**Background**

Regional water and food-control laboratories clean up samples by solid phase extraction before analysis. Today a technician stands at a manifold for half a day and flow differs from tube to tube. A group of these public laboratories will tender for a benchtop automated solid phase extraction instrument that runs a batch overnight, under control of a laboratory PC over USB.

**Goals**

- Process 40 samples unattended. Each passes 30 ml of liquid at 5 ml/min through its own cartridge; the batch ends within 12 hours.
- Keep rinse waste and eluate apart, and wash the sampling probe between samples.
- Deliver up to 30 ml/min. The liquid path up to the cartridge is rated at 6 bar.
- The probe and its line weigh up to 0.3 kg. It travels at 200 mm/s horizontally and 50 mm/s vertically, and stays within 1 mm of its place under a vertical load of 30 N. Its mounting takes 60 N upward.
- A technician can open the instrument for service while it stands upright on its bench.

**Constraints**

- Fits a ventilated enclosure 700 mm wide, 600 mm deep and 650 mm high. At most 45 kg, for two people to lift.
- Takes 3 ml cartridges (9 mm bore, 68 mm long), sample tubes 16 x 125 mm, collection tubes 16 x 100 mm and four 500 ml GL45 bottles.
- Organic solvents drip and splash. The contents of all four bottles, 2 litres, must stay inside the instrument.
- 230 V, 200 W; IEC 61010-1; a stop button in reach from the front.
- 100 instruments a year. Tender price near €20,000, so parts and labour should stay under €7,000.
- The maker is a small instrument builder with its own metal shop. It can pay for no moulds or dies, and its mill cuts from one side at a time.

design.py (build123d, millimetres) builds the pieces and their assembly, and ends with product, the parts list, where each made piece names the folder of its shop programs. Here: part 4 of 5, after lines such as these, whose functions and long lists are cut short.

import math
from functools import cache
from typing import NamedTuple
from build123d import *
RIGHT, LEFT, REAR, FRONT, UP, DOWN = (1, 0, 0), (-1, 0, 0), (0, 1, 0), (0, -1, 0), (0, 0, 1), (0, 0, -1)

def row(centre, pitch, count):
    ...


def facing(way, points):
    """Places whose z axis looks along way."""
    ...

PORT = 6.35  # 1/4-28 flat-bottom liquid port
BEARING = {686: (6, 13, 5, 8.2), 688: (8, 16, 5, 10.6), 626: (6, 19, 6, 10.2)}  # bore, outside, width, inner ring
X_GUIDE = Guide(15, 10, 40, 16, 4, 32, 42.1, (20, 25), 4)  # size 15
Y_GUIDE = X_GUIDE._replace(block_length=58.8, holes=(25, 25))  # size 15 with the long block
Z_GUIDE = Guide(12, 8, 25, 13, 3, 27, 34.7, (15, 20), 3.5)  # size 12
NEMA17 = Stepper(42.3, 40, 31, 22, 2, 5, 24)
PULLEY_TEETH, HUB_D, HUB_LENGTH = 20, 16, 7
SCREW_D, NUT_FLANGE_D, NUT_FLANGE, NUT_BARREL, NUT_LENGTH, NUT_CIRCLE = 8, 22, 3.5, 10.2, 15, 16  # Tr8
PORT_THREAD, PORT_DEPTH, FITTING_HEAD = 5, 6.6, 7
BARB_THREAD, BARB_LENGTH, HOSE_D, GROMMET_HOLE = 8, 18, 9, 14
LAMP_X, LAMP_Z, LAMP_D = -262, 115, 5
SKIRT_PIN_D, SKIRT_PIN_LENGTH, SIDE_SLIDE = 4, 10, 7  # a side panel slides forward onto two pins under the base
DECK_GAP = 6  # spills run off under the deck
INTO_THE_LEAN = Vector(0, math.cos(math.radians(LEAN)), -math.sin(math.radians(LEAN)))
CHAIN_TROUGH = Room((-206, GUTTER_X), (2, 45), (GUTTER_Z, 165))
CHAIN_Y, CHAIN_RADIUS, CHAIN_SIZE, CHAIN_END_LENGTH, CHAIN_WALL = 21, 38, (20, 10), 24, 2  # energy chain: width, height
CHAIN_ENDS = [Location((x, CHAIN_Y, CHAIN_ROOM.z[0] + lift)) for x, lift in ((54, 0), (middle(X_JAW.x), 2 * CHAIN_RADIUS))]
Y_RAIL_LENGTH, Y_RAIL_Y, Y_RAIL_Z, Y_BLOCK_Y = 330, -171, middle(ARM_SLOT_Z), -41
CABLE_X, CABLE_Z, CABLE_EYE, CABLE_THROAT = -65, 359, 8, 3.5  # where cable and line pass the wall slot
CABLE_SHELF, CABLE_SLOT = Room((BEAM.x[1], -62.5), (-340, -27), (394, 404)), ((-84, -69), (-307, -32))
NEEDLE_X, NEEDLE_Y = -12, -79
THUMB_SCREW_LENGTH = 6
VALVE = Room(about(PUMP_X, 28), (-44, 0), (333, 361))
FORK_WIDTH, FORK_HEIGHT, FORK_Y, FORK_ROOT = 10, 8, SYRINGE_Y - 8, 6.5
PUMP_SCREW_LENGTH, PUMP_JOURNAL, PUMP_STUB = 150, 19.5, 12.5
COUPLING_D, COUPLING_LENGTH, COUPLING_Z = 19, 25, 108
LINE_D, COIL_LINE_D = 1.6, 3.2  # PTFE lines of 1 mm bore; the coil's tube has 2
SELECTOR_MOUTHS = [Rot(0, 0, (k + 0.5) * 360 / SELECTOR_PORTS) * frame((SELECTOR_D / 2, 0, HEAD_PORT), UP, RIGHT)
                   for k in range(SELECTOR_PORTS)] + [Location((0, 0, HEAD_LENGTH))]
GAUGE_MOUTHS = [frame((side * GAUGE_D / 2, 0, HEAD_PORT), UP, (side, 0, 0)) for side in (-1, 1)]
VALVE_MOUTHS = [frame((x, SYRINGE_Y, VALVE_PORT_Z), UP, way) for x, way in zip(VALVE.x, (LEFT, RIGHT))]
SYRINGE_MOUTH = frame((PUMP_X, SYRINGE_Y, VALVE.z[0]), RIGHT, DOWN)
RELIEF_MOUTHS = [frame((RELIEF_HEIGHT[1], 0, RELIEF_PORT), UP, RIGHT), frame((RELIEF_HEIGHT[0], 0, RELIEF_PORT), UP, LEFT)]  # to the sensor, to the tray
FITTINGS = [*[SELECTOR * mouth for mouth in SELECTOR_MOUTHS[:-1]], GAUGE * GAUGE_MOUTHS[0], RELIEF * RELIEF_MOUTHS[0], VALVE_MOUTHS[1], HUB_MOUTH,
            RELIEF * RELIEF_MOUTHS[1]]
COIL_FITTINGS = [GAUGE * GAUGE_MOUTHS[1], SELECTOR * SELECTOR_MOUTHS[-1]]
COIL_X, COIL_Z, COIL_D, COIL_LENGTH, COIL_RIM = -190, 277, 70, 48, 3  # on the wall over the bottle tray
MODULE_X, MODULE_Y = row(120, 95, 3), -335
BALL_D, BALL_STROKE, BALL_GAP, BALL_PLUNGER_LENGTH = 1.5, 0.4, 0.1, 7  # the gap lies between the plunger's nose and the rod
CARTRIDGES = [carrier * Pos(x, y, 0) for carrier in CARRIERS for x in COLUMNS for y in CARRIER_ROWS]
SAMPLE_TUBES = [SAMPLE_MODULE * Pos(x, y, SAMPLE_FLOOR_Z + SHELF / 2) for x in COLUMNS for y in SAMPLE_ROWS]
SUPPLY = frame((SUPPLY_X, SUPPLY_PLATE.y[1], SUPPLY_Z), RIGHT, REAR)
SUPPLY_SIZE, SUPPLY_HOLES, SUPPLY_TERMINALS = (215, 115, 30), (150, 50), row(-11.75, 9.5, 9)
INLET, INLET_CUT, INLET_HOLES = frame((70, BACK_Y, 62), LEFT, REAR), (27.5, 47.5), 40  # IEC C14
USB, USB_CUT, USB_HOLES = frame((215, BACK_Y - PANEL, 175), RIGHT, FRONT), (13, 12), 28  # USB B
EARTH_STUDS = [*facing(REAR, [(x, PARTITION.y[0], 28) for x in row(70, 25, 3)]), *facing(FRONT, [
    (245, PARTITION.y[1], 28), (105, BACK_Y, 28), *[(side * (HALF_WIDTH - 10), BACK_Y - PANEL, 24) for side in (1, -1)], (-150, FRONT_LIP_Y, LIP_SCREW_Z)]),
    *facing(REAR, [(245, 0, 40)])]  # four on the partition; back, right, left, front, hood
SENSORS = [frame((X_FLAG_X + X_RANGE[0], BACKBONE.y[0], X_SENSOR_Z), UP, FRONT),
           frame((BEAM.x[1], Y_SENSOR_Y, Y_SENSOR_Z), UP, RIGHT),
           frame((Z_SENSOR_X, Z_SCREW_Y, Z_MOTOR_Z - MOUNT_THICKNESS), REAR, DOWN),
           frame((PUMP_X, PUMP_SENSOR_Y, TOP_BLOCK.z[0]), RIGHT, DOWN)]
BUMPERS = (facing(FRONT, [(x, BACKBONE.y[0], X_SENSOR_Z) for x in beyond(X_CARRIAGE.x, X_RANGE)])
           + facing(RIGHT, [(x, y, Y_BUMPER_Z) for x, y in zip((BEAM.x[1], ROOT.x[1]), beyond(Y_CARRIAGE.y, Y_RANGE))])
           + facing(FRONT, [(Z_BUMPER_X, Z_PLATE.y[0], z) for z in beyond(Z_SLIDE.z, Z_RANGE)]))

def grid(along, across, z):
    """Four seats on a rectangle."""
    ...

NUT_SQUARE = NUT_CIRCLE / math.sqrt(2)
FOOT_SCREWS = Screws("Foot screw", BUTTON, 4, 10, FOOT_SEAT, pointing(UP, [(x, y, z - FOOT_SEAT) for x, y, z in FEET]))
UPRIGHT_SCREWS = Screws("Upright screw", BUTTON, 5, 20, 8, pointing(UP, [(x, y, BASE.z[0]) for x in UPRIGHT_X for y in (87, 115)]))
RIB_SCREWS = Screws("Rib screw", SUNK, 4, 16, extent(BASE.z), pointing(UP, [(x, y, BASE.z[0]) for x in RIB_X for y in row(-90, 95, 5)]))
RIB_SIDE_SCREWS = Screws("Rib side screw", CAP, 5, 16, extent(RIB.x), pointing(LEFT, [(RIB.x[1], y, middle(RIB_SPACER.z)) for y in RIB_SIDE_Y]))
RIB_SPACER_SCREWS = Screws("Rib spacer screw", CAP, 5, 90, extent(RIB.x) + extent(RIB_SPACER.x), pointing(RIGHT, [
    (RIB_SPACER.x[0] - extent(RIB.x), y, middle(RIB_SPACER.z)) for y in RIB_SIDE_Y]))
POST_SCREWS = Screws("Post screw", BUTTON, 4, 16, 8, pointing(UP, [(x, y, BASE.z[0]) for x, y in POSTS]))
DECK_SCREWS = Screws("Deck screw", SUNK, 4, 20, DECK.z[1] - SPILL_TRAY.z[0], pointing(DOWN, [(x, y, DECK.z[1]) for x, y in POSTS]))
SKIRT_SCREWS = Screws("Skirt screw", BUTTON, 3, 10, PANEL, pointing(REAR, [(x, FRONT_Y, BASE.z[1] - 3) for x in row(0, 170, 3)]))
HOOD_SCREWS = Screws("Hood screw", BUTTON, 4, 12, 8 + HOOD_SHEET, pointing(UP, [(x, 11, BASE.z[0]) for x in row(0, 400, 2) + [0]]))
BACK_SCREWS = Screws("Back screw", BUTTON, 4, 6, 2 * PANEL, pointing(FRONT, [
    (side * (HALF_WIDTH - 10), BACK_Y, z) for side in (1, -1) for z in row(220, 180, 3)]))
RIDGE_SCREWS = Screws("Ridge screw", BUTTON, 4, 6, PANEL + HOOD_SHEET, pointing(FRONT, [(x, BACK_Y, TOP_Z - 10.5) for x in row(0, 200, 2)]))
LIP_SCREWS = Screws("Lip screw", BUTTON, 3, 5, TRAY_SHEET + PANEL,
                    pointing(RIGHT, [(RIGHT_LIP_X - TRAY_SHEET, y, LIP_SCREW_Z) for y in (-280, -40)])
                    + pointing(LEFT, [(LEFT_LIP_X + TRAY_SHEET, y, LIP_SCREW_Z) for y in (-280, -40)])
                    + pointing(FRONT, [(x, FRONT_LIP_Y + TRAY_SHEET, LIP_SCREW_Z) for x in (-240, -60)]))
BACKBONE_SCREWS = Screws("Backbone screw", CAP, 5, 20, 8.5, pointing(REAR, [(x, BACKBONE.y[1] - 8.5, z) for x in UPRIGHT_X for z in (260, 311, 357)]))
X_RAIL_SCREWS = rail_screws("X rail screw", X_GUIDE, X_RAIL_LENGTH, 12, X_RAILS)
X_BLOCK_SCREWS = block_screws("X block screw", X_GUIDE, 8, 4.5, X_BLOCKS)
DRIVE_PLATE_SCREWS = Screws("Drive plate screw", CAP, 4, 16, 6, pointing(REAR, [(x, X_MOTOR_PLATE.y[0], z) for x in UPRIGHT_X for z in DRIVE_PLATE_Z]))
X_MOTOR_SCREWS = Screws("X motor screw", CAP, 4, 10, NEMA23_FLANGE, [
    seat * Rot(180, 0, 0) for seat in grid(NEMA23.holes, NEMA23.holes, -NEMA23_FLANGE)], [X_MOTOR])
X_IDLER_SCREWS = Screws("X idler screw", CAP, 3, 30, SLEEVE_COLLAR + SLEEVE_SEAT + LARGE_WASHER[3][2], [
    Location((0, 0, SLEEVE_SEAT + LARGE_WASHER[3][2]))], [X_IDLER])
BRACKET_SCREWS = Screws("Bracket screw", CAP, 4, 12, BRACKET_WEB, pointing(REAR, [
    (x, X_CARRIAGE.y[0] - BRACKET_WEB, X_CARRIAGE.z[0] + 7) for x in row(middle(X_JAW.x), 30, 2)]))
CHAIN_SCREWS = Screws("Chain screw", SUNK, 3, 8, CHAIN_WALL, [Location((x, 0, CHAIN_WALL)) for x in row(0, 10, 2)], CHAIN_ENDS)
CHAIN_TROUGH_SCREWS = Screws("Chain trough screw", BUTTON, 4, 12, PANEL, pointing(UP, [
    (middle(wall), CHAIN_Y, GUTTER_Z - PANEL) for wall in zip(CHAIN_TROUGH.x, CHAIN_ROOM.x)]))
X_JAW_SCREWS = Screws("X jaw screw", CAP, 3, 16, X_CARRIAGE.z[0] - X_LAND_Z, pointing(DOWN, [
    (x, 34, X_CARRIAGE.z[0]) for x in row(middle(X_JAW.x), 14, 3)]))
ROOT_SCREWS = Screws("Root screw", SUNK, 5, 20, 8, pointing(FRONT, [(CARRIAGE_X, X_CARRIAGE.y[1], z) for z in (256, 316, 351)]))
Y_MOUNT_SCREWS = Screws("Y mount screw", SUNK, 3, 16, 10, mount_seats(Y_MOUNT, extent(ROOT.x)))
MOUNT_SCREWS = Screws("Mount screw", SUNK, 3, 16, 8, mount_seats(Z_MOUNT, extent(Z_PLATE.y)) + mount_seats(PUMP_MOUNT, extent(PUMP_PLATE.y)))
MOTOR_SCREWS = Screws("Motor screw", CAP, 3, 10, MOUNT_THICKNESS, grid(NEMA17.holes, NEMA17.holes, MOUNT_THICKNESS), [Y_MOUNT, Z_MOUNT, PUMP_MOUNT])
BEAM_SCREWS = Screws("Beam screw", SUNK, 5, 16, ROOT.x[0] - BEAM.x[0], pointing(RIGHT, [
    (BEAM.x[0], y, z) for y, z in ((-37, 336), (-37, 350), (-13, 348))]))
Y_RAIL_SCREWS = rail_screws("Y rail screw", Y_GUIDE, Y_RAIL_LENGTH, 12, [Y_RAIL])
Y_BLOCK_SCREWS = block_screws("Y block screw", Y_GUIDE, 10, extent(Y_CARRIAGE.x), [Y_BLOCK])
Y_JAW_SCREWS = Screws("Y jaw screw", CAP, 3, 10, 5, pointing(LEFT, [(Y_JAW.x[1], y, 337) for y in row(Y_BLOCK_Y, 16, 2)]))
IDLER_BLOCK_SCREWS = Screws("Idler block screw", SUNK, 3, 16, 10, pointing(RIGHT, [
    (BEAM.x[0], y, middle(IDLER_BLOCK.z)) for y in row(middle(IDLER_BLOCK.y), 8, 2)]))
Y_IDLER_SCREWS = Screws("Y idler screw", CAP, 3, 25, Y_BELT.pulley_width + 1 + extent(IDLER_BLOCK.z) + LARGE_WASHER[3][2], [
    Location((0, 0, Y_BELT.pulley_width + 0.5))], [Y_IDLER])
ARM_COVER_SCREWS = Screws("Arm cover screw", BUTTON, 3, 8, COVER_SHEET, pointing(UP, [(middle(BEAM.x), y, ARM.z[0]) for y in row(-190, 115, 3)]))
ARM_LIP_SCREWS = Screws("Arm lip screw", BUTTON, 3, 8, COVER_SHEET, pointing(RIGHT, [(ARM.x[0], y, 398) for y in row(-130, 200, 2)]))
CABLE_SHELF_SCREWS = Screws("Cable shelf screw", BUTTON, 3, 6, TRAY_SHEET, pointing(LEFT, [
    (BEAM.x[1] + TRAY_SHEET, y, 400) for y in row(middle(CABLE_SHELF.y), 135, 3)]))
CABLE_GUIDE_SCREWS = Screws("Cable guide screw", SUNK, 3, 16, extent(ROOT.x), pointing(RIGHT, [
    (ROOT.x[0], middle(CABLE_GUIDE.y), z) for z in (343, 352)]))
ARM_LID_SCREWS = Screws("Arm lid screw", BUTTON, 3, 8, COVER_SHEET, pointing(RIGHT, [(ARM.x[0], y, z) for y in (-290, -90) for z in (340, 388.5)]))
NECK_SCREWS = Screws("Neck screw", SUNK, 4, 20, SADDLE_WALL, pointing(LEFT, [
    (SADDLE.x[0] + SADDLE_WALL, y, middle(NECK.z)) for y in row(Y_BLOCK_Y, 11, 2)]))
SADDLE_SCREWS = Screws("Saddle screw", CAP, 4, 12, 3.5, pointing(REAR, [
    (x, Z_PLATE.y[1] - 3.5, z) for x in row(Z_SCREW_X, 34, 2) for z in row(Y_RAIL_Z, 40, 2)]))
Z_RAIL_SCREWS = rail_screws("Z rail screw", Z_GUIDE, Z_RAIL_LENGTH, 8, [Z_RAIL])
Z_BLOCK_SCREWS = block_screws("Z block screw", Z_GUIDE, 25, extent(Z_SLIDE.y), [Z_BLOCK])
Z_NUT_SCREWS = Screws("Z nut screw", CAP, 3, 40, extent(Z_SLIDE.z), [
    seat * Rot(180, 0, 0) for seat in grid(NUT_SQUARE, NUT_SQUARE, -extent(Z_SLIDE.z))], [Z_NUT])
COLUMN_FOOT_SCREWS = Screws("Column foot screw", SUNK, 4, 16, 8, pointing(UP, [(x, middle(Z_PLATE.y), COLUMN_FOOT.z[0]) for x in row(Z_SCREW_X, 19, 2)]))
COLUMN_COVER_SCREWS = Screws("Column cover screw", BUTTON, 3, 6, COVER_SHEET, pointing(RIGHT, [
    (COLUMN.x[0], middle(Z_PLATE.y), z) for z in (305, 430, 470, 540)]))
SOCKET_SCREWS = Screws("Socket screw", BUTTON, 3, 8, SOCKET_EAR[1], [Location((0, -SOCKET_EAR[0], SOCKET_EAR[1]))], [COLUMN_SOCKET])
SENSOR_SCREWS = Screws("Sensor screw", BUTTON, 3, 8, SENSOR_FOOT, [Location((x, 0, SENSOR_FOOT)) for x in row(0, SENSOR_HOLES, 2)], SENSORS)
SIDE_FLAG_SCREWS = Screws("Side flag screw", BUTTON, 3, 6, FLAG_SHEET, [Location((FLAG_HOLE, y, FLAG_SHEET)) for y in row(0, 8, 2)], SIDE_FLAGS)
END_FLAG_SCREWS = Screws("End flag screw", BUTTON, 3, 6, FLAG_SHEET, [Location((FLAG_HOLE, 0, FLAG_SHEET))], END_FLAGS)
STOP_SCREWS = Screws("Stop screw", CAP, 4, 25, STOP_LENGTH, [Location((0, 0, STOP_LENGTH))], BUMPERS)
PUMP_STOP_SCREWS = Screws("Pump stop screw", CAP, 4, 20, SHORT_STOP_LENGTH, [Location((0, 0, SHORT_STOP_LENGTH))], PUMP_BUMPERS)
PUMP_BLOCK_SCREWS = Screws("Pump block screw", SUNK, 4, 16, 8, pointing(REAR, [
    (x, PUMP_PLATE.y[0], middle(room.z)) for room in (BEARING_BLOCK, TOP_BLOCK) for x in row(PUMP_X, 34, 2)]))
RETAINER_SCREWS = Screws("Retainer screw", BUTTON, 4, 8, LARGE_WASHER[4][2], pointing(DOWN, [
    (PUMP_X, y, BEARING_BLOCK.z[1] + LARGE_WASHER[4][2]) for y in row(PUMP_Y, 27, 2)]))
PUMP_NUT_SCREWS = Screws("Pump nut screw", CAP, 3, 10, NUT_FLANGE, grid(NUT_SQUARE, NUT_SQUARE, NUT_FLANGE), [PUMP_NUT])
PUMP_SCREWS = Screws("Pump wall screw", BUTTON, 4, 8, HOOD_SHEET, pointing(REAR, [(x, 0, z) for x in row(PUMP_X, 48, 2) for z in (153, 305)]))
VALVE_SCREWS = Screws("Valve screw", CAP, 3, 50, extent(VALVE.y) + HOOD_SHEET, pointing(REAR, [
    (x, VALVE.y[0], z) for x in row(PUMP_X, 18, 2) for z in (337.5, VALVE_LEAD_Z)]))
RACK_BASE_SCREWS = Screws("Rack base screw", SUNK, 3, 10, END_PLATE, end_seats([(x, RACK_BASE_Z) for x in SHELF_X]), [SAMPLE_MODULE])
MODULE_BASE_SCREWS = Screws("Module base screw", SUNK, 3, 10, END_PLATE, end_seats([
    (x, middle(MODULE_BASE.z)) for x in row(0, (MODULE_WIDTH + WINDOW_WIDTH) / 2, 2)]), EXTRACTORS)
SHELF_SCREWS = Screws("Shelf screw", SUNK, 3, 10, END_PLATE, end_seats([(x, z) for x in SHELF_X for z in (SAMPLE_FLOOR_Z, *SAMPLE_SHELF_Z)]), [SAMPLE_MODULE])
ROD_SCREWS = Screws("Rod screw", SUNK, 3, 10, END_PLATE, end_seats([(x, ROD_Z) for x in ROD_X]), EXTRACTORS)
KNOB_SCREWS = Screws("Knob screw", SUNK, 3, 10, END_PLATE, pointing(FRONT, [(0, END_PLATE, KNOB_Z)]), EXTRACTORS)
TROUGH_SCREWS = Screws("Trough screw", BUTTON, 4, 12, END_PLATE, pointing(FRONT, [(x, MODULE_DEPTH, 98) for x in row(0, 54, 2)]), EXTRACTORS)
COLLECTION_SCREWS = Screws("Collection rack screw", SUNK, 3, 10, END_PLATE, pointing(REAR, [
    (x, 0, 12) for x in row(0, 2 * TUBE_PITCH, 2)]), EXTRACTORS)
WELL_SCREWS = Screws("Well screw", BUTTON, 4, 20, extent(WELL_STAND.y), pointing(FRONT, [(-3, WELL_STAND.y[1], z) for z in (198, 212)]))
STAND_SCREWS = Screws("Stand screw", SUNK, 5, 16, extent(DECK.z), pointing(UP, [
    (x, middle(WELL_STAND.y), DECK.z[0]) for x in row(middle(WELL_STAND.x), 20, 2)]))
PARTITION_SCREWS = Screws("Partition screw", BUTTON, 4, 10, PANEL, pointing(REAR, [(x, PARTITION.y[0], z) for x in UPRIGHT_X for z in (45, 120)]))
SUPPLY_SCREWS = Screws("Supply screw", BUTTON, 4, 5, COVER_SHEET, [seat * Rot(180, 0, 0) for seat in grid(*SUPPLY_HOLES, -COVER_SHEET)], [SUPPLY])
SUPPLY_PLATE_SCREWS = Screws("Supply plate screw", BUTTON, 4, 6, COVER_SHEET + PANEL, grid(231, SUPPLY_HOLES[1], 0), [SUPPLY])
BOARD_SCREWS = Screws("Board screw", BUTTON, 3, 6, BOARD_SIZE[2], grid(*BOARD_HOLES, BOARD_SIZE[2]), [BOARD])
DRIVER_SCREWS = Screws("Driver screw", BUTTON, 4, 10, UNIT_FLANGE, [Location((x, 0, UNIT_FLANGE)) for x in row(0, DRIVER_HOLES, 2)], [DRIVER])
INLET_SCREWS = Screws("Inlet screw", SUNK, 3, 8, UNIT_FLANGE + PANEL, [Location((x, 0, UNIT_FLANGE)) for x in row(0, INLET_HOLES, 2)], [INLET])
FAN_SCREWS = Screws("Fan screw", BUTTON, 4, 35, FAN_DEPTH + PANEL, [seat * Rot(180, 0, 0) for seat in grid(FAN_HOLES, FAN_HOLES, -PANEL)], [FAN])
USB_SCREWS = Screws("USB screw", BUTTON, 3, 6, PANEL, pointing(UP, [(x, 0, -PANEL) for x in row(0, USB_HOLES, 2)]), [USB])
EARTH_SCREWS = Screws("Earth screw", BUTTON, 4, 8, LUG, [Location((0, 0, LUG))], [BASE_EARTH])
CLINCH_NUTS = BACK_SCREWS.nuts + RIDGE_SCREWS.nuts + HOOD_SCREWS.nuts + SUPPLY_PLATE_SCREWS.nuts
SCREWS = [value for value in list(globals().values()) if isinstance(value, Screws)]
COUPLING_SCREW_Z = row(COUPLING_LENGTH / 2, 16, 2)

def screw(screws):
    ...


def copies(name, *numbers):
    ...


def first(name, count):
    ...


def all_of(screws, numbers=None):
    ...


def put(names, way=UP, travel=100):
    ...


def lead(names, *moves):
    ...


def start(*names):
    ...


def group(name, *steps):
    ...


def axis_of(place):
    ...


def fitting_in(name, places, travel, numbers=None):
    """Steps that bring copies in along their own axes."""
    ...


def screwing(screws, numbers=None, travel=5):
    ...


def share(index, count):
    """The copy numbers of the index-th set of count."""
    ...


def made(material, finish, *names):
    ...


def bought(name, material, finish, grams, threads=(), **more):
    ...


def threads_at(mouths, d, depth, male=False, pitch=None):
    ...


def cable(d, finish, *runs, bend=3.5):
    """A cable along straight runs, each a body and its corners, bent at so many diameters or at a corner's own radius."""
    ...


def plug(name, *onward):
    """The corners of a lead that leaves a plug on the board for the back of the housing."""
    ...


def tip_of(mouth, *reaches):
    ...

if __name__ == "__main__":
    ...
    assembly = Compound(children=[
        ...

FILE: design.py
        *[place * screw(PUMP_STOP_SCREWS) for place in PUMP_STOP_SCREWS.places],  # Pump stop screw
        *[place * screw(PUMP_BLOCK_SCREWS) for place in PUMP_BLOCK_SCREWS.places],  # Pump block screw
        *[place * screw(RETAINER_SCREWS) for place in RETAINER_SCREWS.places],  # Retainer screw
        *[place * screw(PUMP_NUT_SCREWS) for place in PUMP_NUT_SCREWS.places],  # Pump nut screw
        *[place * screw(PUMP_SCREWS) for place in PUMP_SCREWS.places],  # Pump wall screw
        *[place * screw(VALVE_SCREWS) for place in VALVE_SCREWS.places],  # Valve screw
        *[place * screw(RACK_BASE_SCREWS) for place in RACK_BASE_SCREWS.places],  # Rack base screw
        *[place * screw(MODULE_BASE_SCREWS) for place in MODULE_BASE_SCREWS.places],  # Module base screw
        *[place * screw(SHELF_SCREWS) for place in SHELF_SCREWS.places],  # Shelf screw
        *[place * screw(ROD_SCREWS) for place in ROD_SCREWS.places],  # Rod screw
        *[place * screw(KNOB_SCREWS) for place in KNOB_SCREWS.places],  # Knob screw
        *[place * screw(TROUGH_SCREWS) for place in TROUGH_SCREWS.places],  # Trough screw
        *[place * screw(COLLECTION_SCREWS) for place in COLLECTION_SCREWS.places],  # Collection rack screw
        *[place * screw(WELL_SCREWS) for place in WELL_SCREWS.places],  # Well screw
        *[place * screw(STAND_SCREWS) for place in STAND_SCREWS.places],  # Stand screw
        *[place * screw(PARTITION_SCREWS) for place in PARTITION_SCREWS.places],  # Partition screw
        *[place * screw(SUPPLY_SCREWS) for place in SUPPLY_SCREWS.places],  # Supply screw
        *[place * screw(SUPPLY_PLATE_SCREWS) for place in SUPPLY_PLATE_SCREWS.places],  # Supply plate screw
        *[place * screw(BOARD_SCREWS) for place in BOARD_SCREWS.places],  # Board screw
        *[place * screw(DRIVER_SCREWS) for place in DRIVER_SCREWS.places],  # Driver screw
        *[place * screw(INLET_SCREWS) for place in INLET_SCREWS.places],  # Inlet screw
        *[place * screw(FAN_SCREWS) for place in FAN_SCREWS.places],  # Fan screw
        *[place * screw(USB_SCREWS) for place in USB_SCREWS.places],  # USB screw
        *[place * screw(EARTH_SCREWS) for place in EARTH_SCREWS.places],  # Earth screw
    ])

    ALUMINIUM, SHEET_ALUMINIUM, STEEL, STAINLESS = "aluminium 6061-T6", "aluminium 5052-H32", "steel DC01", "stainless steel 304"
    BLUE, WHITE, BLACK_ANODISED, CLEAR_ANODISED = "#1d478c paint", "#f4f4f4 paint", "#1c1c1e anodised aluminium", "anodised aluminium"
    X_RAIL_SET, Y_RAIL_SET = "profile rail and carriages miniature 15, standard, 470 long", "profile rail and carriage miniature 15, long, 330 long"
    Z_RAIL_SET = "profile rail and carriage miniature 12, standard, 200 long"
    X_STEPPER, SMALL_STEPPER = "NEMA stepper motor 23, 56 x 56, D shaft 8, 1.2 N m, 2.8 A", "NEMA stepper motor 17, 42 x 40, D shaft 5, 0.42 N m, 1.0 A"
    Z_STEPPER, PUMP_SPINDLE = "lead screw stepper motor 17 x 40, Tr8 x 4, 240 long, ground end, 1.0 A", "lead screw Tr8 x 2 with machined end and flanged nut"
    Y_IDLER_SET, SYRINGE = "timing idler GT2, 20 teeth, 9 mm belt, on two ball bearings, bore 3", "gas-tight syringe 10 ml, 60 mm stroke, 1/4-28"
    SELECTOR_UNIT = "8-port selector valve with geared stepper motor and driver, 24 V 0.8 A, RS485"
    CARTRIDGE_SET, BOTTLE_SET = "SPE cartridge 3 ml, 68 long, with cone-seat sealing cap", "laboratory bottle 500 ml with GL45 tubing cap"
    BALL_PLUNGER = "ball plunger M3 x 7, slot, stainless, 1.5 to 3 N"
    NEMA17_THREADS = threads_at(grid(NEMA17.holes, NEMA17.holes, 0), 3, 4.5)
    ORIGIN, BELOW = [Location()], [Rot(180, 0, 0)]

    def block_threads(guide):
        return threads_at(grid(*guide.holes, guide.top), 3, guide.thread_depth)

    HUB_THREAD = threads_at(facing(RIGHT, [(HUB_D / 2, 0, -HUB_LENGTH / 2)]), 3, 4)
    pieces = {
        **made(STEEL, WHITE, "Right side panel", "Left side panel", "Front panel", "Hood", "Back panel"),
        **made("galvanised steel DX51D", "zinc steel", "Partition"),
        **made(STAINLESS, "stainless steel", "Bottle tray", "Tray corner", "Bottle fence", "Spill tray", "Spill corner", "Cable shelf", "Side flag",
               "End flag", "Idler seat", "Needle spring"),
        **made("stainless steel 303", "stainless steel", "Idler sleeve", "Carrier rod", "Knob", "Spring cup"),
        **made("stainless steel 316", "stainless steel", "Needle", "Needle hub"),
        **made(SHEET_ALUMINIUM, BLUE, "Arm cover", "Arm lid", "Column cover"),
        **made(SHEET_ALUMINIUM, "aluminium", "Supply plate"),
        **made(ALUMINIUM, CLEAR_ANODISED, "Base plate", "Deck", "Deck post", "Upright", "X motor plate", "Idler plate", "Belt bracket", "X belt jaw",
               "Motor mount", "Y belt jaw", "Idler block", "Z slide", "Column foot", "Pump plate", "Bearing block", "Top block", "Pump sled",
               "Sample end plate", "Module front", "Module back", "Module base", "Drawer front", "Rack base", "Sample shelf", "Wash stand",
               "Base rib", "Rib spacer"),
        **made(ALUMINIUM, BLACK_ANODISED, "Backbone", "X carriage", "Root plate", "Beam", "Y carriage", "Saddle", "Z plate"),
        **made("PP", "white plastic", "Cartridge carrier", "Collection rack"),
        **made("PP", "black plastic", "Cable guide", "Chain trough"),
        **made("PP", "#a8a8a8 plastic", "Waste trough"),
        **made("PTFE", "white plastic", "Wash well", "Needle guide"),
        **made("FR4", "green plastic", "Controller board"),
        "Sample floor": {"folder": "rack_base", "material": ALUMINIUM, "finish": CLEAR_ANODISED},
        **{screws.name: {"bought": f"{screws.standard} M{screws.m}x{screws.length}", "finish": "stainless steel"} for screws in SCREWS},
        **{name: {"bought": standard} for name, standard in {
            "Deck pin": "ISO2338 5x14", "Backbone dowel": "ISO2338 5x16", "Root dowel": "ISO2338 4x12",
            "Skirt pin": "ISO2338 4x10", "Column dowel": "ISO2338 3x12", "Hub clip": "DIN6799 5",
            "Earth stud": "STUD M4x8", "Standoff": "STANDOFF M3x8", "Small clinch nut": "CLINCH M3", "Clinch nut": "CLINCH M4",
            "Stud nut": "ISO4032 M3", "Y idler nut": "ISO10511 M3", "Fan nut": "ISO10511 M4", "Earth nut": "ISO4032 M4", "Bearing nut": "ISO7040 M6",
            "Plunger nut": "DIN466 M4", "Set screw": "ISO4026 M3x4",
            "Idler inner ring": "BEARING 686", "Idler outer ring": "BEARING 686", "Z inner ring": "BEARING 688", "Z outer ring": "BEARING 688",
            "Pump inner ring": "BEARING 626", "Pump outer ring": "BEARING 626"}.items()},
        "Hood stud": {"bought": "STUD M3x8", "finish": WHITE},  # clinched before the hood is coated
        "Wash seal": {"bought": "ORING 8x1.5", "material": "rubber FKM"},
        "Idler washer": bought("large washer ISO7093 M3, 9 x 0.8", "steel", "zinc steel", 0.35),
        "Retainer washer": bought("large washer ISO7093 M4, 12 x 1", "steel", "zinc steel", 0.8),
        "Rubber foot": bought("rubber foot 30 x 6 with steel washer, for M4", "rubber", "black rubber", 5),
        "Hose grommet": bought("rubber grommet, hole 14, bore 10, panel 1.5", "rubber", "light grey rubber", 0.8),
        "Drain grommet": bought("rubber grommet, hole 14, bore 10, panel 1.2", "rubber", "light grey rubber", 0.8),
        "Line grommet": bought("rubber grommet, hole 5, bore 2.6, panel 1.5", "rubber", "light grey rubber", 0.2),
        "Deck spacer": bought("stainless round spacer M4 x 6, plain, outside 12", STAINLESS, "stainless steel", 4.7),  # bedded in sealant
        "Chain end": bought("end bracket of energy chain 20 x 10, inside 16 x 7, R38", "PA6-GF30", "black plastic", 2),
        "Column socket": bought("keyed wire-to-wire socket, 8-way, 2 mm pitch, 3 A, with mounting ear", "PA6", "white plastic", 1),
        "Driver module": bought("stepper driver module DRV8825 with heat sink 9 x 9", "aluminium", "#5b2c83 plastic", 2.6),
        "Stop post": bought("steel round spacer M4 x 18, plain, outside 8", "steel", "zinc steel", 5),
        "Pump stop post": bought("steel round spacer M4 x 13, plain, outside 8", "steel", "zinc steel", 3.6),
        "Bumper": bought("polyurethane tube 10 x 7.5, 18 long", "TPU", "black rubber", 0.7),
        "Pump bumper": bought("polyurethane tube 10 x 7.5, 13 long", "TPU", "black rubber", 0.5),
        "Ball plunger": bought(BALL_PLUNGER, "stainless steel 303", "stainless steel", 0.29, threads_at(ORIGIN, 3, BALL_PLUNGER_LENGTH, True)),
        "Plunger ball": bought(BALL_PLUNGER, "stainless steel 420", "stainless steel", 0.014),
        "Carrier buffer": bought("push-in rubber bumper 6, hole 4", "rubber FKM", "black rubber", 0.1),
        "X rail": bought(X_RAIL_SET, "bearing steel", "blackened steel", 498),
        "X block": bought(X_RAIL_SET, "bearing steel", "blackened steel", 59, block_threads(X_GUIDE)),
        "Y rail": bought(Y_RAIL_SET, "bearing steel", "blackened steel", 350),
        "Y block": bought(Y_RAIL_SET, "bearing steel", "blackened steel", 92, block_threads(Y_GUIDE)),
        "Z rail": bought(Z_RAIL_SET, "bearing steel", "blackened steel", 130),
        "Z block": bought(Z_RAIL_SET, "bearing steel", "blackened steel", 34, block_threads(Z_GUIDE)),
        "X motor": bought(X_STEPPER, "laminated steel", "black paint", 520),
        "X rotor": bought(X_STEPPER, "steel", "ground steel", 180),
        "Y motor": bought(SMALL_STEPPER, "laminated steel", "black paint", 205, NEMA17_THREADS),
        "Y rotor": bought(SMALL_STEPPER, "steel", "ground steel", 75),
        "Pump motor": bought(SMALL_STEPPER, "laminated steel", "black paint", 205, NEMA17_THREADS),
        "Pump rotor": bought(SMALL_STEPPER, "steel", "ground steel", 75),
        "Z motor": bought(Z_STEPPER, "laminated steel", "black paint", 205, NEMA17_THREADS),
        "Z lead screw": bought(Z_STEPPER, "steel", "blackened steel", 150),
        "Z nut": bought(Z_STEPPER, "brass", "brass", 14, threads_at(grid(NUT_SQUARE, NUT_SQUARE, NUT_FLANGE), 3, NUT_FLANGE)),
        "Pump lead screw": bought(PUMP_SPINDLE, STAINLESS, "stainless steel", 57, threads_at([Pos(0, 0, 1 - 2 * BEARING[626][2])], 6, PUMP_JOURNAL - 11, True)),
        "Pump nut": bought(PUMP_SPINDLE, "brass", "brass", 14),
        "X pulley": bought("timing pulley HTD 3M, 20 teeth, 15 mm belt, bore 8", "aluminium", "aluminium", 13, HUB_THREAD),
        "X idler": bought("timing idler HTD 3M, 20 teeth, 15 mm belt, bored for two 686", "aluminium", "aluminium", 7),
        "Y pulley": bought("timing pulley GT2, 20 teeth, 9 mm belt, bore 5", "aluminium", "aluminium", 7, HUB_THREAD),
        "Y idler": bought(Y_IDLER_SET, "aluminium", "aluminium", 3),
        "Y idler core": bought(Y_IDLER_SET, "steel", "ground steel", 3),
        "X belt": bought("timing belt round-tooth 3 mm, 15 wide, endless, 945 long, 315 teeth", "rubber", "black rubber", 34, flexible=True),
        "Y belt": bought("timing belt round-tooth 2 mm, 9 wide, endless, 760 long, 380 teeth", "rubber", "black rubber", 9, flexible=True),
        "Coupling": bought("flexible beam coupling 19 x 25, bores 5 and 5", "aluminium", "aluminium", 16,
                           threads_at(facing(RIGHT, [(COUPLING_D / 2, 0, z) for z in COUPLING_SCREW_Z]), 3, 7)),
        "Guide shaft": bought("hardened ground shaft 8 h6, 190 long", "bearing steel", "ground steel", 75),
        "Ball bush": bought("linear ball bush 8 x 15 x 24, standard, 274 N", "bearing steel", "ground steel", 16),
        "Home sensor": bought("slotted optical sensor, 3.1 gap, LED 20 mA, phototransistor", "PC", "black plastic", 1.5),
        "Thumb screw": bought("knurled thumb screw M3 x 6, head 8", STAINLESS, "stainless steel", 2.2, threads_at(ORIGIN, 3, THUMB_SCREW_LENGTH, True)),
        "Tube fitting": bought("flangeless fitting 1/4-28 with ferrule for 1.6 tube", "PEEK", "#cdbf9a plastic", 0.5, threads_at(ORIGIN, PORT, PORT_THREAD - 0.7, True)),
        "Coil fitting": bought("flangeless fitting 1/4-28 with ferrule for 3.2 tube", "PEEK", "#cdbf9a plastic", 0.4, threads_at(ORIGIN, PORT, PORT_THREAD - 0.7, True)),
        # barbs are screwed in with PTFE tape
        "Hose barb": bought("hose barb M8 for 6 mm hose, PVDF", "PP", "white plastic", 1.2, threads_at(ORIGIN, BARB_THREAD, BARB_THREAD - 1.5, True)),
        "Syringe valve": bought("three-way solenoid valve, PTFE diaphragm, 1/4-28, 24 V 4 W", "PPS-GF40", "#3a3a3c plastic", 95,
                                threads_at([VALVE.at.inverse() * mouth for mouth in (*VALVE_MOUTHS, SYRINGE_MOUTH)], PORT, PORT_THREAD)),
        "Relief valve": bought("relief valve 6 bar, PEEK, tee with 1/4-28 ports on a 1/4-28 swivel nipple", "PEEK", "#cdbf9a plastic", 12,
                               threads_at(ORIGIN, PORT, PORT_THREAD - 0.7, True) + threads_at(RELIEF_MOUTHS, PORT, PORT_THREAD)),
        "Syringe barrel": bought(SYRINGE, "glass", "clear", 24, threads_at(BELOW, PORT, PORT_THREAD - 0.7, True)),
        "Syringe plunger": bought(SYRINGE, "stainless steel 316", "stainless steel", 26, threads_at([Pos(0, 0, 1 - FORK_HEIGHT)], 4, 11, True)),
        "Selector valve": bought(SELECTOR_UNIT, "stainless steel 316", "#b9bcc0 paint", 430, threads_at(SELECTOR_MOUTHS, PORT, PORT_THREAD)),
        "Selector rotor": bought(SELECTOR_UNIT, "stainless steel 316", "stainless steel", 70),
        "Pressure sensor": bought("flow-through pressure sensor 0 to 1 MPa, PEEK, 1/4-28, 5 V 10 mA", "PEEK", "#cdbf9a plastic", 40,
                                  threads_at(GAUGE_MOUTHS, PORT, PORT_THREAD)),
        "Holding coil": bought("holding coil 12 ml, 3.8 m of FEP tube 3.2 x 2 bore on a bobbin", "PTFE", "white plastic", 110),
        "Cartridge": bought(CARTRIDGE_SET, "PP", "clear", 2.2, prop=True),
        "Seal cap": bought(CARTRIDGE_SET, "HDPE", "#5a1428 plastic", 0.6, prop=True),
        "Sample tube": bought("test tube 16 x 125, light-proof", "PP", "#1c1b1b plastic", 5, prop=True),
        "Collection tube": bought("test tube 16 x 100, 15 ml, light-proof", "PP", "#1c1b1b plastic", 4, prop=True),
        "Wash tube": bought("test tube 8 x 120 with rim", "PP", "clear", 2.5),
        "Solvent bottle": bought(BOTTLE_SET, "glass", "clear", 260, prop=True),
        "Bottle cap": bought(BOTTLE_SET, "PP", "#4a4a4a plastic", 16, prop=True),
        "Power supply": bought("enclosed power supply 24 V 200 W, 8.8 A, 215 x 115 x 30", "aluminium", "aluminium", 660,
                               threads_at([seat * Rot(180, 0, 0) for seat in grid(*SUPPLY_HOLES, 0)], 4, 4.5)),
        "X driver": bought("microstepping driver 20 to 50 V, 4.2 A, 118 x 75 x 34", "aluminium", "black paint", 230),
        "Mains inlet": bought("IEC appliance inlet with switch and fuse T 3.15 A, C14, 10 A, screwed", "PA6", "black plastic", 30),
        "Fan": bought("fan 60 x 25, 24 V 2 W", "PBT-GF30", "black plastic", 55),
        "USB socket": bought("USB B panel socket with lead", "PVC", "black plastic", 12,
                             threads_at(facing(DOWN, [(x, 0, 0) for x in row(0, USB_HOLES, 2)]), 3, 7)),
        "Stop button": bought("emergency stop 16 mm, short body, latching, twist release, 1 NC, 24 V 3 A", "PC", "#c0281e plastic", 18, threads_at(ORIGIN, 16, 10, True, 1)),
        "Stop button ring": bought("fixing ring M16 x 1", "PA6", "black plastic", 1, threads_at(ORIGIN, 16, 4, pitch=1)),
        "Lamp": bought("panel indicator LED M5 x 0.5, green, 10 mA", "PC", "#c8d2c8 plastic", 0.4, threads_at(ORIGIN, LAMP_D, 8, True, 0.5)),
        "Lamp ring": bought("fixing ring M5 x 0.5", "PA6", "black plastic", 0.1, threads_at(ORIGIN, LAMP_D, 2, pitch=0.5)),
        "Earth lug": bought("ring terminal M4 on a serrated washer", "brass", "tin", 0.5),
    }

    def sensing(number):
        return [*fitting_in("Home sensor", SENSORS, 20, [number]), *screwing(SENSOR_SCREWS, share(number - 1, 2))]

    def bumping(*numbers):
        return [*fitting_in("Stop post", BUMPERS, 25, numbers), *screwing(STOP_SCREWS, numbers), *fitting_in("Bumper", BUMPERS, 25, numbers)]

    def clinching(*numbers):
        return fitting_in("Clinch nut", CLINCH_NUTS, 5, numbers)

    def small_clinching(*numbers):
        return fitting_in("Small clinch nut", LIP_SCREWS.nuts + INLET_SCREWS.nuts, 5, numbers)

    def connecting(*numbers):
        return fitting_in("Tube fitting", FITTINGS, 10, numbers)

    def earthing(*numbers):
        way = Vector(axis_of(EARTH_STUDS[numbers[0] - 1]))
        return [put(copies(name, *numbers), side, 10) for name, side in (("Earth stud", -way), ("Earth lug", way), ("Earth nut", way))]

    def side_way(side):
        """Back off the hood's studs, out of the bayonet slots past the front panel's corner, and away."""
        return (0, SIDE_SLIDE, 0), (side * 18, 18, 0), (side * 50, 0, 0)

    def extractor(n):
        k = n - 1
        return group(f"extractor {n}", start(f"Module back-{n}"), put(f"Module base-{n}", FRONT), screwing(MODULE_BASE_SCREWS, (4 * k + 3, 4 * k + 4)),
                     put(f"Waste trough-{n}", FRONT, 150), screwing(TROUGH_SCREWS, share(k, 2)), put(f"Hose barb-{n + 1}", REAR, 20),
                     put(copies("Carrier rod", *share(k, 2)), FRONT), screwing(ROD_SCREWS, (4 * k + 3, 4 * k + 4)),
                     group(f"carrier {n}", start(f"Cartridge carrier-{n}"), put(f"Carrier buffer-{2 * n - 1}", FRONT, 10), put(f"Carrier buffer-{2 * n}", REAR, 10)),
                     put(f"@carrier {n}", FRONT, 240), put([*copies("Ball plunger", *share(k, 2)), *copies("Plunger ball", *share(k, 2))], DOWN, 10),
                     put(f"Module front-{n}", FRONT, 30), screwing(MODULE_BASE_SCREWS, (4 * k + 1, 4 * k + 2)), screwing(ROD_SCREWS, (4 * k + 1, 4 * k + 2)))

    def drawer(n):
        return [group(f"drawer {n}", start(f"Drawer front-{n}"), put(f"Knob-{n}", FRONT, 20), screwing(KNOB_SCREWS, [n]),
                      put(f"Collection rack-{n}", REAR, 20), screwing(COLLECTION_SCREWS, share(n - 1, 2)),
                      put(copies("Collection tube", *share(n - 1, PER_CARRIER)), UP, 45)), put(f"@drawer {n}", FRONT, 150)]

    PER_CARRIER = len(CARTRIDGES) // 2
    order = group(
        "robot", start("Base plate-1"), put(first("Skirt pin", 4), UP, 15), put(first("Rubber foot", 4), DOWN, 20), screwing(FOOT_SCREWS),
        # X axis
        group("left frame", start("Upright-1"), put("Rib spacer-1", LEFT, 30), put("Base rib-1", LEFT, 30), screwing(RIB_SPACER_SCREWS)), put("@left frame"),
        group("right frame", start("Upright-2"), put("Base rib-2", RIGHT, 30), screwing(RIB_SIDE_SCREWS)), put("@right frame"),
        screwing(RIB_SCREWS), screwing(UPRIGHT_SCREWS),
        put(first("Backbone dowel", 2), FRONT, 20), put("Backbone-1", FRONT, 30), screwing(BACKBONE_SCREWS),
        put(first("X rail", 2), FRONT, 30), screwing(X_RAIL_SCREWS), put(first("X block", 4), LEFT, 170), sensing(1), bumping(1, 2),
        put(["X motor plate-1", "Idler plate-1"], FRONT, 30), screwing(DRIVE_PLATE_SCREWS),
        group("x drive", start("X motor-1", "X rotor-1"), put("X pulley-1", FRONT, 30), put("Set screw-1", RIGHT, 15)),
        put("@x drive", REAR), screwing(X_MOTOR_SCREWS),
        group("x idler", start("X idler-1"), put(["Idler inner ring-1", "Idler outer ring-1"], REAR, 10),
              put(["Idler inner ring-2", "Idler outer ring-2"], FRONT, 10), put("Idler sleeve-1", REAR, 30)),
        put("@x idler", FRONT, 40), put("Idler washer-1", FRONT, 10), screwing(X_IDLER_SCREWS),
        {"put": ["X belt-1"], "in_place": "wound"},  # endless, and slipped over its pulleys
        group("x carriage", start("Root plate-1"), put(first("Root dowel", 2), REAR, 15), put("X carriage-1", REAR, 20), screwing(ROOT_SCREWS),
              put("Side flag-1", REAR, 15), screwing(SIDE_FLAG_SCREWS, (1, 2))),
        put("@x carriage", FRONT, 40), screwing(X_BLOCK_SCREWS),
        group("belt bracket", start("Belt bracket-1"), put("Chain end-2", UP, 15), screwing(CHAIN_SCREWS, (3, 4))),
        put("@belt bracket", FRONT, 60), screwing(BRACKET_SCREWS),
        lead("X belt jaw-1", (0, 0, -4), (0, -70, 0)), screwing(X_JAW_SCREWS),
        put("Motor mount-1", RIGHT, 60), screwing(Y_MOUNT_SCREWS),
        group("y drive", start("Y motor-1", "Y rotor-1"), put("Y pulley-1", UP, 30), put("Set screw-2", RIGHT, 15)),
        lead("@y drive", (0, 0, -30), (0, -100, 0)), screwing(MOTOR_SCREWS, share(0, 4)), bumping(4),
        # electrics
        group("partition", start("Partition-1"), put(first("Standoff", 4), FRONT, 12), clinching(12, 13, 14, 15), earthing(1, 2, 3), earthing(4),
              put("Chain trough-1", UP, 30), screwing(CHAIN_TROUGH_SCREWS), put("Chain end-1", UP, 20), screwing(CHAIN_SCREWS, (1, 2))),
        put("@partition", FRONT, 150), screwing(PARTITION_SCREWS), put("Earth lug-10", UP, 10), screwing(EARTH_SCREWS),
        group("supply", start("Power supply-1"), put("Supply plate-1", FRONT, 20), screwing(SUPPLY_SCREWS)), put("@supply", REAR, 70), screwing(SUPPLY_PLATE_SCREWS),
        group("board", start("Controller board-1"), put(first("Driver module", 3), REAR, 15)), put("@board", REAR, 70), screwing(BOARD_SCREWS),
        put("X driver-1", REAR, 70), screwing(DRIVER_SCREWS),
        # hood
        group("hood", start("Hood-1"), put(first("Hood stud", 8), FRONT, 12), put("Hood stud-9", REAR, 12), clinching(7, 8, 9, 10, 11), earthing(9),
              put([*first("Hose grommet", 3), "Line grommet-1"], FRONT, 12)),
        put("@hood", FRONT, 520), screwing(HOOD_SCREWS), put("Hose barb-4", FRONT, 15),
        # arm
        group("arm", start("Beam-1"), put("Y rail-1", RIGHT, 30), screwing(Y_RAIL_SCREWS), put("Y block-1", REAR, 80), sensing(2), bumping(3),
              put("Idler block-1", RIGHT, 40), screwing(IDLER_BLOCK_SCREWS), put("Idler seat-1", UP, 10),
              put(["Y idler-1", "Y idler core-1"], RIGHT, 40), screwing(Y_IDLER_SCREWS), put("Idler washer-2", DOWN, 10), put("Y idler nut-1", DOWN, 10),
              group("y carriage", start("Y carriage-1"), put(copies("Column dowel", 1, 2), RIGHT, 15), put("Side flag-2", LEFT, 15), screwing(SIDE_FLAG_SCREWS, (3, 4))),
              put("@y carriage", RIGHT, 40), screwing(Y_BLOCK_SCREWS)),
        put("@arm", FRONT, 380), screwing(BEAM_SCREWS), {"put": ["Y belt-1"], "in_place": "wound"},  # slipped over its pulleys
        lead("Y belt jaw-1", (2, 0, 0), (0, 0, -50)), screwing(Y_JAW_SCREWS), put("Cable guide-1", UP, 40), screwing(CABLE_GUIDE_SCREWS),
        put("Cable shelf-1", UP, 20), screwing(CABLE_SHELF_SCREWS),
        # column
        group("saddle", start("Saddle-1"), put(copies("Column dowel", 3, 4), FRONT, 15)), put("@saddle", RIGHT, 40), screwing(NECK_SCREWS),
        group("column", start("Z plate-1"), put("Z rail-1", FRONT, 30), screwing(Z_RAIL_SCREWS), put("Z block-1", UP, 120),
              put("Column socket-1", FRONT, 15), screwing(SOCKET_SCREWS),
              group("z drive", start("Z motor-1", "Z lead screw-1", "Z nut-1"), put("Motor mount-2", DOWN, 250), screwing(MOTOR_SCREWS, share(1, 4)), sensing(3),
                    group("z slide", start("Z slide-1"), put("End flag-1", UP, 30), screwing(END_FLAG_SCREWS, [1])), put("@z slide", DOWN, 240), screwing(Z_NUT_SCREWS)),
              put("@z drive", FRONT, 80), screwing(MOUNT_SCREWS, (1, 2)), screwing(Z_BLOCK_SCREWS), bumping(5, 6),
              group("foot", start("Column foot-1"), put(["Z inner ring-1", "Z outer ring-1"], UP, 10)), put("@foot", DOWN, 20), screwing(COLUMN_FOOT_SCREWS)),
        put("@column", FRONT, 90), screwing(SADDLE_SCREWS), put("Column cover-1", FRONT, 90), screwing(COLUMN_COVER_SCREWS), put("Needle guide-1", UP, 15),
        put("Set screw-5", FRONT, 10), put("Arm cover-1", FRONT, 360), screwing(ARM_COVER_SCREWS), screwing(ARM_LIP_SCREWS),
        put("Arm lid-1", LEFT, 20), screwing(ARM_LID_SCREWS),
        put("Needle spring-1", FRONT, 20), put("Spring cup-1", DOWN, 20), group("needle", start("Needle hub-1"), put("Needle-1", DOWN, 40)),
        put("@needle", UP, 200), put("Hub clip-1", FRONT, 15), put("Thumb screw-1", FRONT, 10), connecting(12),
        # pump and valves
        group("pump", start("Bearing block-1"), put(first("Guide shaft", 2), UP, 30),
              group("spindle", start("Pump lead screw-1", "Pump nut-1"),
                    group("sled", start("Pump sled-1"), put(first("Ball bush", 2), DOWN, 30), put(copies("Ball bush", 3, 4), UP, 30),
                          put("End flag-2", UP, 30), screwing(END_FLAG_SCREWS, [2])),
                    put("@sled", DOWN, 160), screwing(PUMP_NUT_SCREWS),
                    *[put([f"Pump inner ring-{n}", f"Pump outer ring-{n}"], DOWN, 40) for n in (1, 2)], put("Bearing nut-1", DOWN, 25)),
              put("@spindle", UP, 200), put(first("Retainer washer", 2), UP, 10), screwing(RETAINER_SCREWS),
              group("top block", start("Top block-1"), sensing(4)), put("@top block", UP, 30),
              group("pump plate", start("Pump plate-1"), put(first("Pump stop post", 2), REAR, 20), screwing(PUMP_STOP_SCREWS), put(first("Pump bumper", 2), REAR, 20)),
              put("@pump plate", FRONT, 80), screwing(PUMP_BLOCK_SCREWS),
              put("Coupling-1", DOWN, 45), put("Set screw-4", REAR, 15), put("Motor mount-3", REAR, 60), screwing(MOUNT_SCREWS, (3, 4)),
              put(["Pump motor-1", "Pump rotor-1"], DOWN, 40), screwing(MOTOR_SCREWS, share(2, 4)), put("Set screw-3", REAR, 15)),
        put("@pump", REAR, 200), screwing(PUMP_SCREWS),
        group("syringe", start("Syringe valve-1"), put(["Syringe barrel-1", "Syringe plunger-1"], DOWN, 15),
              put("Relief valve-1", LEFT, 15), connecting(10, 11, 13)),
        put("@syringe", FRONT, 60), screwing(VALVE_SCREWS), lead("Plunger nut-1", (0, 0, -12), (0, -40, 0)),
        put(["Selector valve-1", "Selector rotor-1"], REAR, 180), put("Pressure sensor-1", REAR, 180),
        put(copies("Stud nut", 5, 6, 7, 8), REAR, 10), put("Holding coil-1", FRONT, 20), put("Stud nut-9", FRONT, 55),
        connecting(*range(1, 10)), fitting_in("Coil fitting", COIL_FITTINGS, 10),
        # trays, deck and front
        group("bottle tray", start("Bottle tray-1"), put(first("Tray corner", 4), DOWN, 60), put("Bottle fence-1", UP, 150)),
        put("@bottle tray", FRONT, 380),
        put(first("Deck post", 5), UP, 80), screwing(POST_SCREWS),
        group("spill tray", start("Spill tray-1"), put(first("Spill corner", 3), DOWN, 20)), put("@spill tray", UP, 100), put(first("Deck spacer", 5), UP, 20),
        group("deck", start("Deck-1"), put(first("Deck pin", 6), UP, 20),
              group("well", start("Wash well-1"), put("Hose barb-1", DOWN, 15), put("Wash seal-1", UP, 15), put("Wash tube-1", UP, 135),
                    put("Wash stand-1", REAR, 20), screwing(WELL_SCREWS)),
              put("@well", UP, 20), screwing(STAND_SCREWS)),

        lead("@deck", (0, 0, DECK_GAP), (0, -380, 0)), screwing(DECK_SCREWS, travel=100),
        group("front", start("Front panel-1"), small_clinching(5, 6), earthing(8), put("Lamp-1", -INTO_THE_LEAN, 20), put("Lamp ring-1", INTO_THE_LEAN, 15)),
        put("@front", FRONT, 70), screwing(SKIRT_SCREWS), lead(all_of(LIP_SCREWS, (5, 6)), (0, 12, 0), (0, 0, 60)),
        # sides and back, which come off first for service: no screw of theirs is under the base
        group("right side", start("Right side panel-1"), clinching(1, 2, 3), small_clinching(1, 2), earthing(6)), lead("@right side", *side_way(1)),
        group("left side", start("Left side panel-1"), clinching(4, 5, 6), small_clinching(3, 4), earthing(7),
              put("Stop button-1", LEFT, 40), put("Stop button ring-1", RIGHT, 35)),
        lead("@left side", *side_way(-1)), put(first("Stud nut", 4), REAR, 10), screwing(LIP_SCREWS, (1, 2, 3, 4)),
        group("back", start("Back panel-1"), small_clinching(7, 8), earthing(5), put("Mains inlet-1", REAR, 40), screwing(INLET_SCREWS),
              put(["Fan-1", "USB socket-1"], FRONT, 30), screwing(FAN_SCREWS), put(first("Fan nut", 4), FRONT, 10), screwing(USB_SCREWS),
              put(first("Drain grommet", 3), REAR, 12)),
        put("@back", REAR, 60), screwing(BACK_SCREWS), screwing(RIDGE_SCREWS),
        # racks and glassware
        group("sample rack", start("Sample end plate-1"), put(["Rack base-1", "Sample floor-1", *first("Sample shelf", 2)], REAR), put("Sample end plate-2", REAR, 20),
              screwing(RACK_BASE_SCREWS), screwing(SHELF_SCREWS)),
        lead("@sample rack", (0, 0, 12), (0, -280, 0)), extractor(1), lead("@extractor 1", (0, 0, 12), (0, -300, 0)),
        extractor(2), lead("@extractor 2", (0, 0, 12), (0, -300, 0)),
        put(first("Sample tube", len(SAMPLE_TUBES)), UP, 145), drawer(1), drawer(2),
        put(first("Cartridge", len(CARTRIDGES)), UP, 75), put(first("Seal cap", len(CARTRIDGES)), UP, 15),
        put(first("Solvent bottle", 4), UP, 145), put(first("Bottle cap", 4), UP, 30))["steps"]

    bodies = {
        "frame": [],
        "x rotor": ["X rotor-1", "X pulley-1", "Set screw-1"],
        "x idler": ["X idler-1", *first("Idler outer ring", 2)],
        "arm": [*first("X block", 4), "X carriage-1", "Belt bracket-1", "X belt jaw-1", "Root plate-1", *first("Root dowel", 2), "Side flag-1",
                "Motor mount-1", "Y motor-1", "Y belt-1", "Beam-1", "Y rail-1", "Idler block-1", "Y idler core-1", "Y idler nut-1", "Home sensor-2",
                "Idler seat-1", "Idler washer-2", "Chain end-2", *all_of(CHAIN_SCREWS, (3, 4)),
                *copies("Stop post", 3, 4), *copies("Bumper", 3, 4), "Cable guide-1", "Cable shelf-1", "Arm cover-1", "Arm lid-1",
                *all_of(SIDE_FLAG_SCREWS, (1, 2)), *all_of(MOTOR_SCREWS, share(0, 4)), *all_of(SENSOR_SCREWS, (3, 4)), *all_of(STOP_SCREWS, (3, 4)),
                *[name for screws in (X_BLOCK_SCREWS, BRACKET_SCREWS, X_JAW_SCREWS, ROOT_SCREWS, Y_MOUNT_SCREWS, BEAM_SCREWS, Y_RAIL_SCREWS,
                                      IDLER_BLOCK_SCREWS, Y_IDLER_SCREWS, CABLE_GUIDE_SCREWS, CABLE_SHELF_SCREWS, ARM_COVER_SCREWS, ARM_LIP_SCREWS,
                                      ARM_LID_SCREWS) for name in all_of(screws)]],
        "y rotor": ["Y rotor-1", "Y pulley-1", "Set screw-2"],
        "y idler": ["Y idler-1"],
        "column": ["Y block-1", "Y carriage-1", "Y belt jaw-1", "Side flag-2", "Saddle-1", "Z plate-1", "Z rail-1", "Motor mount-2", "Z motor-1",
                   "Home sensor-3", *copies("Bumper", 5, 6), "Column foot-1", "Z outer ring-1", "Needle guide-1", "Column cover-1",
                   *all_of(SIDE_FLAG_SCREWS, (3, 4)), *all_of(MOTOR_SCREWS, share(1, 4)), *all_of(MOUNT_SCREWS, (1, 2)), *all_of(SENSOR_SCREWS, (5, 6)),
                   *copies("Stop post", 5, 6), *all_of(STOP_SCREWS, (5, 6)), "Set screw-5",
                   *first("Column dowel", 4), "Column socket-1", *all_of(SOCKET_SCREWS),
                   *[name for screws in (Y_BLOCK_SCREWS, Y_JAW_SCREWS, NECK_SCREWS, SADDLE_SCREWS, Z_RAIL_SCREWS, COLUMN_FOOT_SCREWS, COLUMN_COVER_SCREWS)
                     for name in all_of(screws)]],
        "z rotor": ["Z lead screw-1", "Z inner ring-1"],
        "needle": ["Z block-1", "Z slide-1", "Z nut-1", "End flag-1", "End flag screw-1", "Thumb screw-1", "Needle spring-1",
                   *all_of(Z_BLOCK_SCREWS), *all_of(Z_NUT_SCREWS)],
        "probe": ["Needle hub-1", "Needle-1", "Spring cup-1", "Hub clip-1", "Tube fitting-12"],
        "pump rotor": ["Pump rotor-1", "Coupling-1", *copies("Set screw", 3, 4), "Pump lead screw-1", "Bearing nut-1", *first("Pump inner ring", 2)],
        "sled": ["Pump sled-1", *first("Ball bush", 4), "Pump nut-1", *all_of(PUMP_NUT_SCREWS), "End flag-2", "End flag screw-2", "Syringe plunger-1", "Plunger nut-1"],
        "selector": ["Selector rotor-1"],
        **{f"carrier {n}": [f"Cartridge carrier-{n}", *copies("Carrier buffer", *share(n - 1, 2)), *copies("Cartridge", *share(n - 1, PER_CARRIER)),
                            *copies("Seal cap", *share(n - 1, PER_CARRIER)), *copies("Ball plunger", *share(n - 1, 2))] for n in (1, 2)},
        **{f"ball {n}": [f"Plunger ball-{n}"] for n in (1, 2, 3, 4)},
        **{f"drawer {n}": [f"Collection rack-{n}", f"Drawer front-{n}", f"Knob-{n}", f"Knob screw-{n}", *all_of(COLLECTION_SCREWS, share(n - 1, 2)),
                           *copies("Collection tube", *share(n - 1, PER_CARRIER))] for n in (1, 2)},
    }

    def joined(kind, host, *names):
        return [[name, host, kind] for name in names]

    joins = [
        *joined("press", "Right side panel-1", *copies("Clinch nut", 1, 2, 3), *copies("Small clinch nut", 1, 2), "Earth stud-6"),
        *joined("press", "Left side panel-1", *copies("Clinch nut", 4, 5, 6), *copies("Small clinch nut", 3, 4), "Earth stud-7"),
        *joined("press", "Hood-1", *copies("Clinch nut", 7, 8, 9, 10, 11), *first("Hood stud", 9), "Earth stud-9"),
        *joined("press", "Front panel-1", *copies("Small clinch nut", 5, 6), "Earth stud-8"),
        *joined("press", "Back panel-1", *copies("Small clinch nut", 7, 8), "Earth stud-5"),
        *joined("press", "Partition-1", *first("Standoff", 4), *first("Earth stud", 4), *copies("Clinch nut", 12, 13, 14, 15)),
        *joined("weld", "Bottle tray-1", *first("Tray corner", 4)),  # TIG, all round
        *joined("weld", "Spill tray-1", *first("Spill corner", 3)), ["Bottle fence-1", "Bottle tray-1", "weld"],
        *joined("press", "Base plate-1", *first("Skirt pin", 4)),
        *joined("press", "Y carriage-1", *copies("Column dowel", 1, 2)), *joined("press", "Saddle-1", *copies("Column dowel", 3, 4)),
        *joined("solder", "Controller board-1", *first("Driver module", 3)), ["Hub clip-1", "Needle hub-1", "snap"],
        *joined("press", "Deck-1", *first("Deck pin", 6)),
        *[[f"Backbone dowel-{n}", f"Upright-{n}", "press"] for n in (1, 2)],
        *joined("press", "Root plate-1", *first("Root dowel", 2)),
        *joined("press", "X idler-1", *first("Idler outer ring", 2)),
        ["Z outer ring-1", "Column foot-1", "press"], ["Needle-1", "Needle hub-1", "braze"],
        ["Z inner ring-1", "Z lead screw-1", "glue"], *joined("glue", "Pump sled-1", *first("Ball bush", 4)),  # retaining compound
        *[[f"Bumper-{n}", f"Stop post-{n}", "press"] for n in range(1, len(BUMPERS) + 1)],
        *[[f"Pump bumper-{n}", f"Pump stop post-{n}", "press"] for n in (1, 2)],
        ["Wash tube-1", "Wash well-1", "rests"],  # it hangs by its rim, and its O-ring grips it
        *joined("press", "Bearing block-1", *first("Guide shaft", 2)),
        *[[f"Carrier buffer-{n}", f"Cartridge carrier-{(n + 1) // 2}", "press"] for n in (1, 2, 3, 4)],
        # the racks stand on the deck, each over two of its pins
        *joined("rests", "Deck-1", *first("Sample end plate", 2), *first("Module front", 2), *first("Module back", 2), *first("Module base", 2)),
        *joined("rests", "Sample floor-1", *first("Sample tube", len(SAMPLE_TUBES))),
        *[join for n in (1, 2) for join in joined("rests", f"Collection rack-{n}", *copies("Collection tube", *share(n - 1, PER_CARRIER)))],
        *[join for n in (1, 2) for join in joined("rests", f"Cartridge carrier-{n}", *copies("Cartridge", *share(n - 1, PER_CARRIER)))],
        *[[f"Seal cap-{n}", f"Cartridge-{n}", "press"] for n in range(1, len(CARTRIDGES) + 1)],
        *joined("rests", "Bottle tray-1", *first("Solvent bottle", 4)),
    ]

    def joint(name, kind, on, moves, place, axis, travel=None):
        return {"name": name, "type": kind, "on": on, "moves": moves, "at": [round(v, 3) for v in place.position], "axis": list(axis),
                **({"range": list(travel)} if travel else {})}

    def stopping(name, travel, mover, *stops):
        return [{"joint": name, "at": end, "between": [mover, stop]} for end, stop in zip(travel, stops)]

    def flow(inlet, outlet, bar, **valve):
        return {"of": "water", "bar": bar, "in": list(inlet.position), "out": list(outlet.position), **valve}

    def needle_to(x, y):
        """Joint values that bring the needle over a place of a module."""
        return {"x": x - NEEDLE_X, "y": MODULE_Y + y - NEEDLE_Y}

    LOOP_X, (LOOP_LOW, LOOP_HIGH) = -163, [end.position.Z + CHAIN_SIZE[1] / 2 for end in CHAIN_ENDS]  # the energy chain of X
    ARM_LOOP_Y, ARM_LOOP_X, ARM_LOOP_Z = -205, (CABLE_X, -96), CABLE_SHELF.z[0] + 5  # the rolling loop of Y
    OVER_TROUGH, LANES = CHAIN_TROUGH.z[1] + 2.5, (15.2, 22, 27.5)  # in the chain: Y lead, flat cable, needle line
    FLAT_CABLE = 1.2  # high-flex, seven cores, 7.5 wide; it stands on edge in the arm and rolls at 13 thicknesses
    COIL_TURN = (COIL_D + COIL_LINE_D) / 2 - COIL_RIM
    LEAD, LINE, EARTH = "black rubber", "clear", "#6aa821 plastic"

    def x_loop(y, reach=0):
        """Through the energy chain, from its end in the trough to its end on the belt bracket."""
        fixed, moving = [end.position.X - reach for end in CHAIN_ENDS]
        return [("frame", (fixed, y, LOOP_LOW), (LOOP_X, y, LOOP_LOW, CHAIN_RADIUS), (LOOP_X, y, LOOP_HIGH, CHAIN_RADIUS)), ("arm", (moving, y, LOOP_HIGH))]

    def into_trough(name, y):
        x = plug(name, (None, 114, None))[0][0]
        return "frame", *plug(name, (None, 114, None), (None, 114, OVER_TROUGH), (None, y, OVER_TROUGH)), (x - 40, y, LOOP_LOW)

    def y_loop(x, y, outside):
        """Up the carriage, through the wall slot, round the loop in the top of the arm and over the neck into the column."""
        out, back, z, neck = ARM_LOOP_X[0] + outside, ARM_LOOP_X[1] - outside, ARM_LOOP_Z, Y_BLOCK_Y + 3 * outside
        return [("arm", (x, y, LOOP_HIGH), (x, y + 12, 275), (x + 6, y + 12, CABLE_Z), (out, y + 12, CABLE_Z), (out, -12, CABLE_Z, 14), (out, -12, z, 14),
                 (out, ARM_LOOP_Y, z, (out - back) / 2), (back, ARM_LOOP_Y, z, (out - back) / 2)),
                ("column", (back, neck, z), (-80, neck, z), (-68, neck, 385), (-39.3, neck, 385))]

    def terminal(number, *onward):
        x, y, z = (SUPPLY * Pos(SUPPLY_SIZE[0] / 2 - 8.5, SUPPLY_TERMINALS[number], SUPPLY_SIZE[2] - 10)).position
        return [*onward, (x + 14, y, z), (x, y, z)]

    def tab(x, y, reach):
        return tip_of(INLET * Pos(x, y, 0), -32, -32 - reach)

    # Supply rails
    #   mains 110 to 230 V, 2 A: inlet with fuse T 3.15 A and two-pole switch, to the supply
    #   earth: from the inlet to a stud of its own on the partition; from three more to the supply, the base plate and each of the five panels
    #   24 V logic, 8.8 A supply: board J1 behind fuse F1, 6.3 A; feeds the fan (0.08 A), the relay coil and the 5 V converter
    #   24 V motors, 5 A peak: behind transistor Q2 and relay K1 in series, both held on through the stop button; feeds all five drives and the valve.
    #     K1 closes without current, and Q2 then ramps the rail up in 15 ms; either one stops the drives, and the controller reads the button
    #   5 V, 1 A: converter U1; pressure sensor, and each home sensor's LED through 180 ohm.   3.3 V, 0.8 A: regulator U2; controller and serial ports
    # Drives and inputs
    #   X motor 2.8 A: boxed driver on the backbone, power from J3, step and direction from J4; its home sensor on J10
    #   Y, Z and pump motors 1.0 A (1.41 A at the crest): driver modules A1, A2, A3 (1.5 A uncooled) with heat sinks, in the fan's air; their faults are read.
    #     Seven-core leads from J5, J6, J7 also carry each home sensor, whose input is filtered (10 k, 100 nF, 1 k); Z's ends in the column's socket
    #   selector 0.8 A: its own driver, power and RS485 from J9, behind TVS array D4.   syringe valve 0.17 A: switch Q1, J8
    #   pressure sensor: J11.   USB: J12, behind TVS array U6.   fan: J13.   lamp: J14.   stop button: J2.   No axis has a brake or an encoder.
    #   Each lead has a plug of its own series or pin count; only J5, J6 and J7 are alike, with one pin-out
    # Liquid
    #   syringe valve: one way open to the water bottle, the other past the relief valve (6 bar, drained into the bottle tray)
    #     and through the pressure sensor and the holding coil to the selector's centre,
    #     so that the sensor sees every push that can be blocked.   Selector ports: air, the needle, and six for solvents, three of them plumbed
    #   a dose is drawn into the coil and pushed out through the needle line (1.7 ml), which air then clears; 30 ml/min loses 0.5 bar in all
    #   lines and hoses pass through the housing uncut: every fitting lies over a tray
    # Cables and lines are tied to the chain's ends, the cable shelf and the neck; ties, plugs and hose clips are left out
    cables = [
        # the leads to the back panel have loops that let it be stood beside the machine; the earths are the longest
        cable(2.5, "brown plastic", ("frame", *terminal(8, *tab(7, -15.5, 18), (63, 90, 170), (85, 90, 170), (85, 98.5, 51.2)))),
        cable(2.5, "blue plastic", ("frame", *terminal(7, *tab(-7, -15.5, 22), (77, 86, 178), (97, 86, 178), (97, 98.5, 60.8)))),
        cable(2.5, EARTH, ("frame", *tab(0, -11.5, 14), (70, 94, 222), (106, 94, 222), (106, 88, 36), (74, 79, 28))),
        cable(2.5, EARTH, ("frame", *terminal(6, (48, 78, 31), (56, 86, 40), (56, 98.5, 70.2)))),
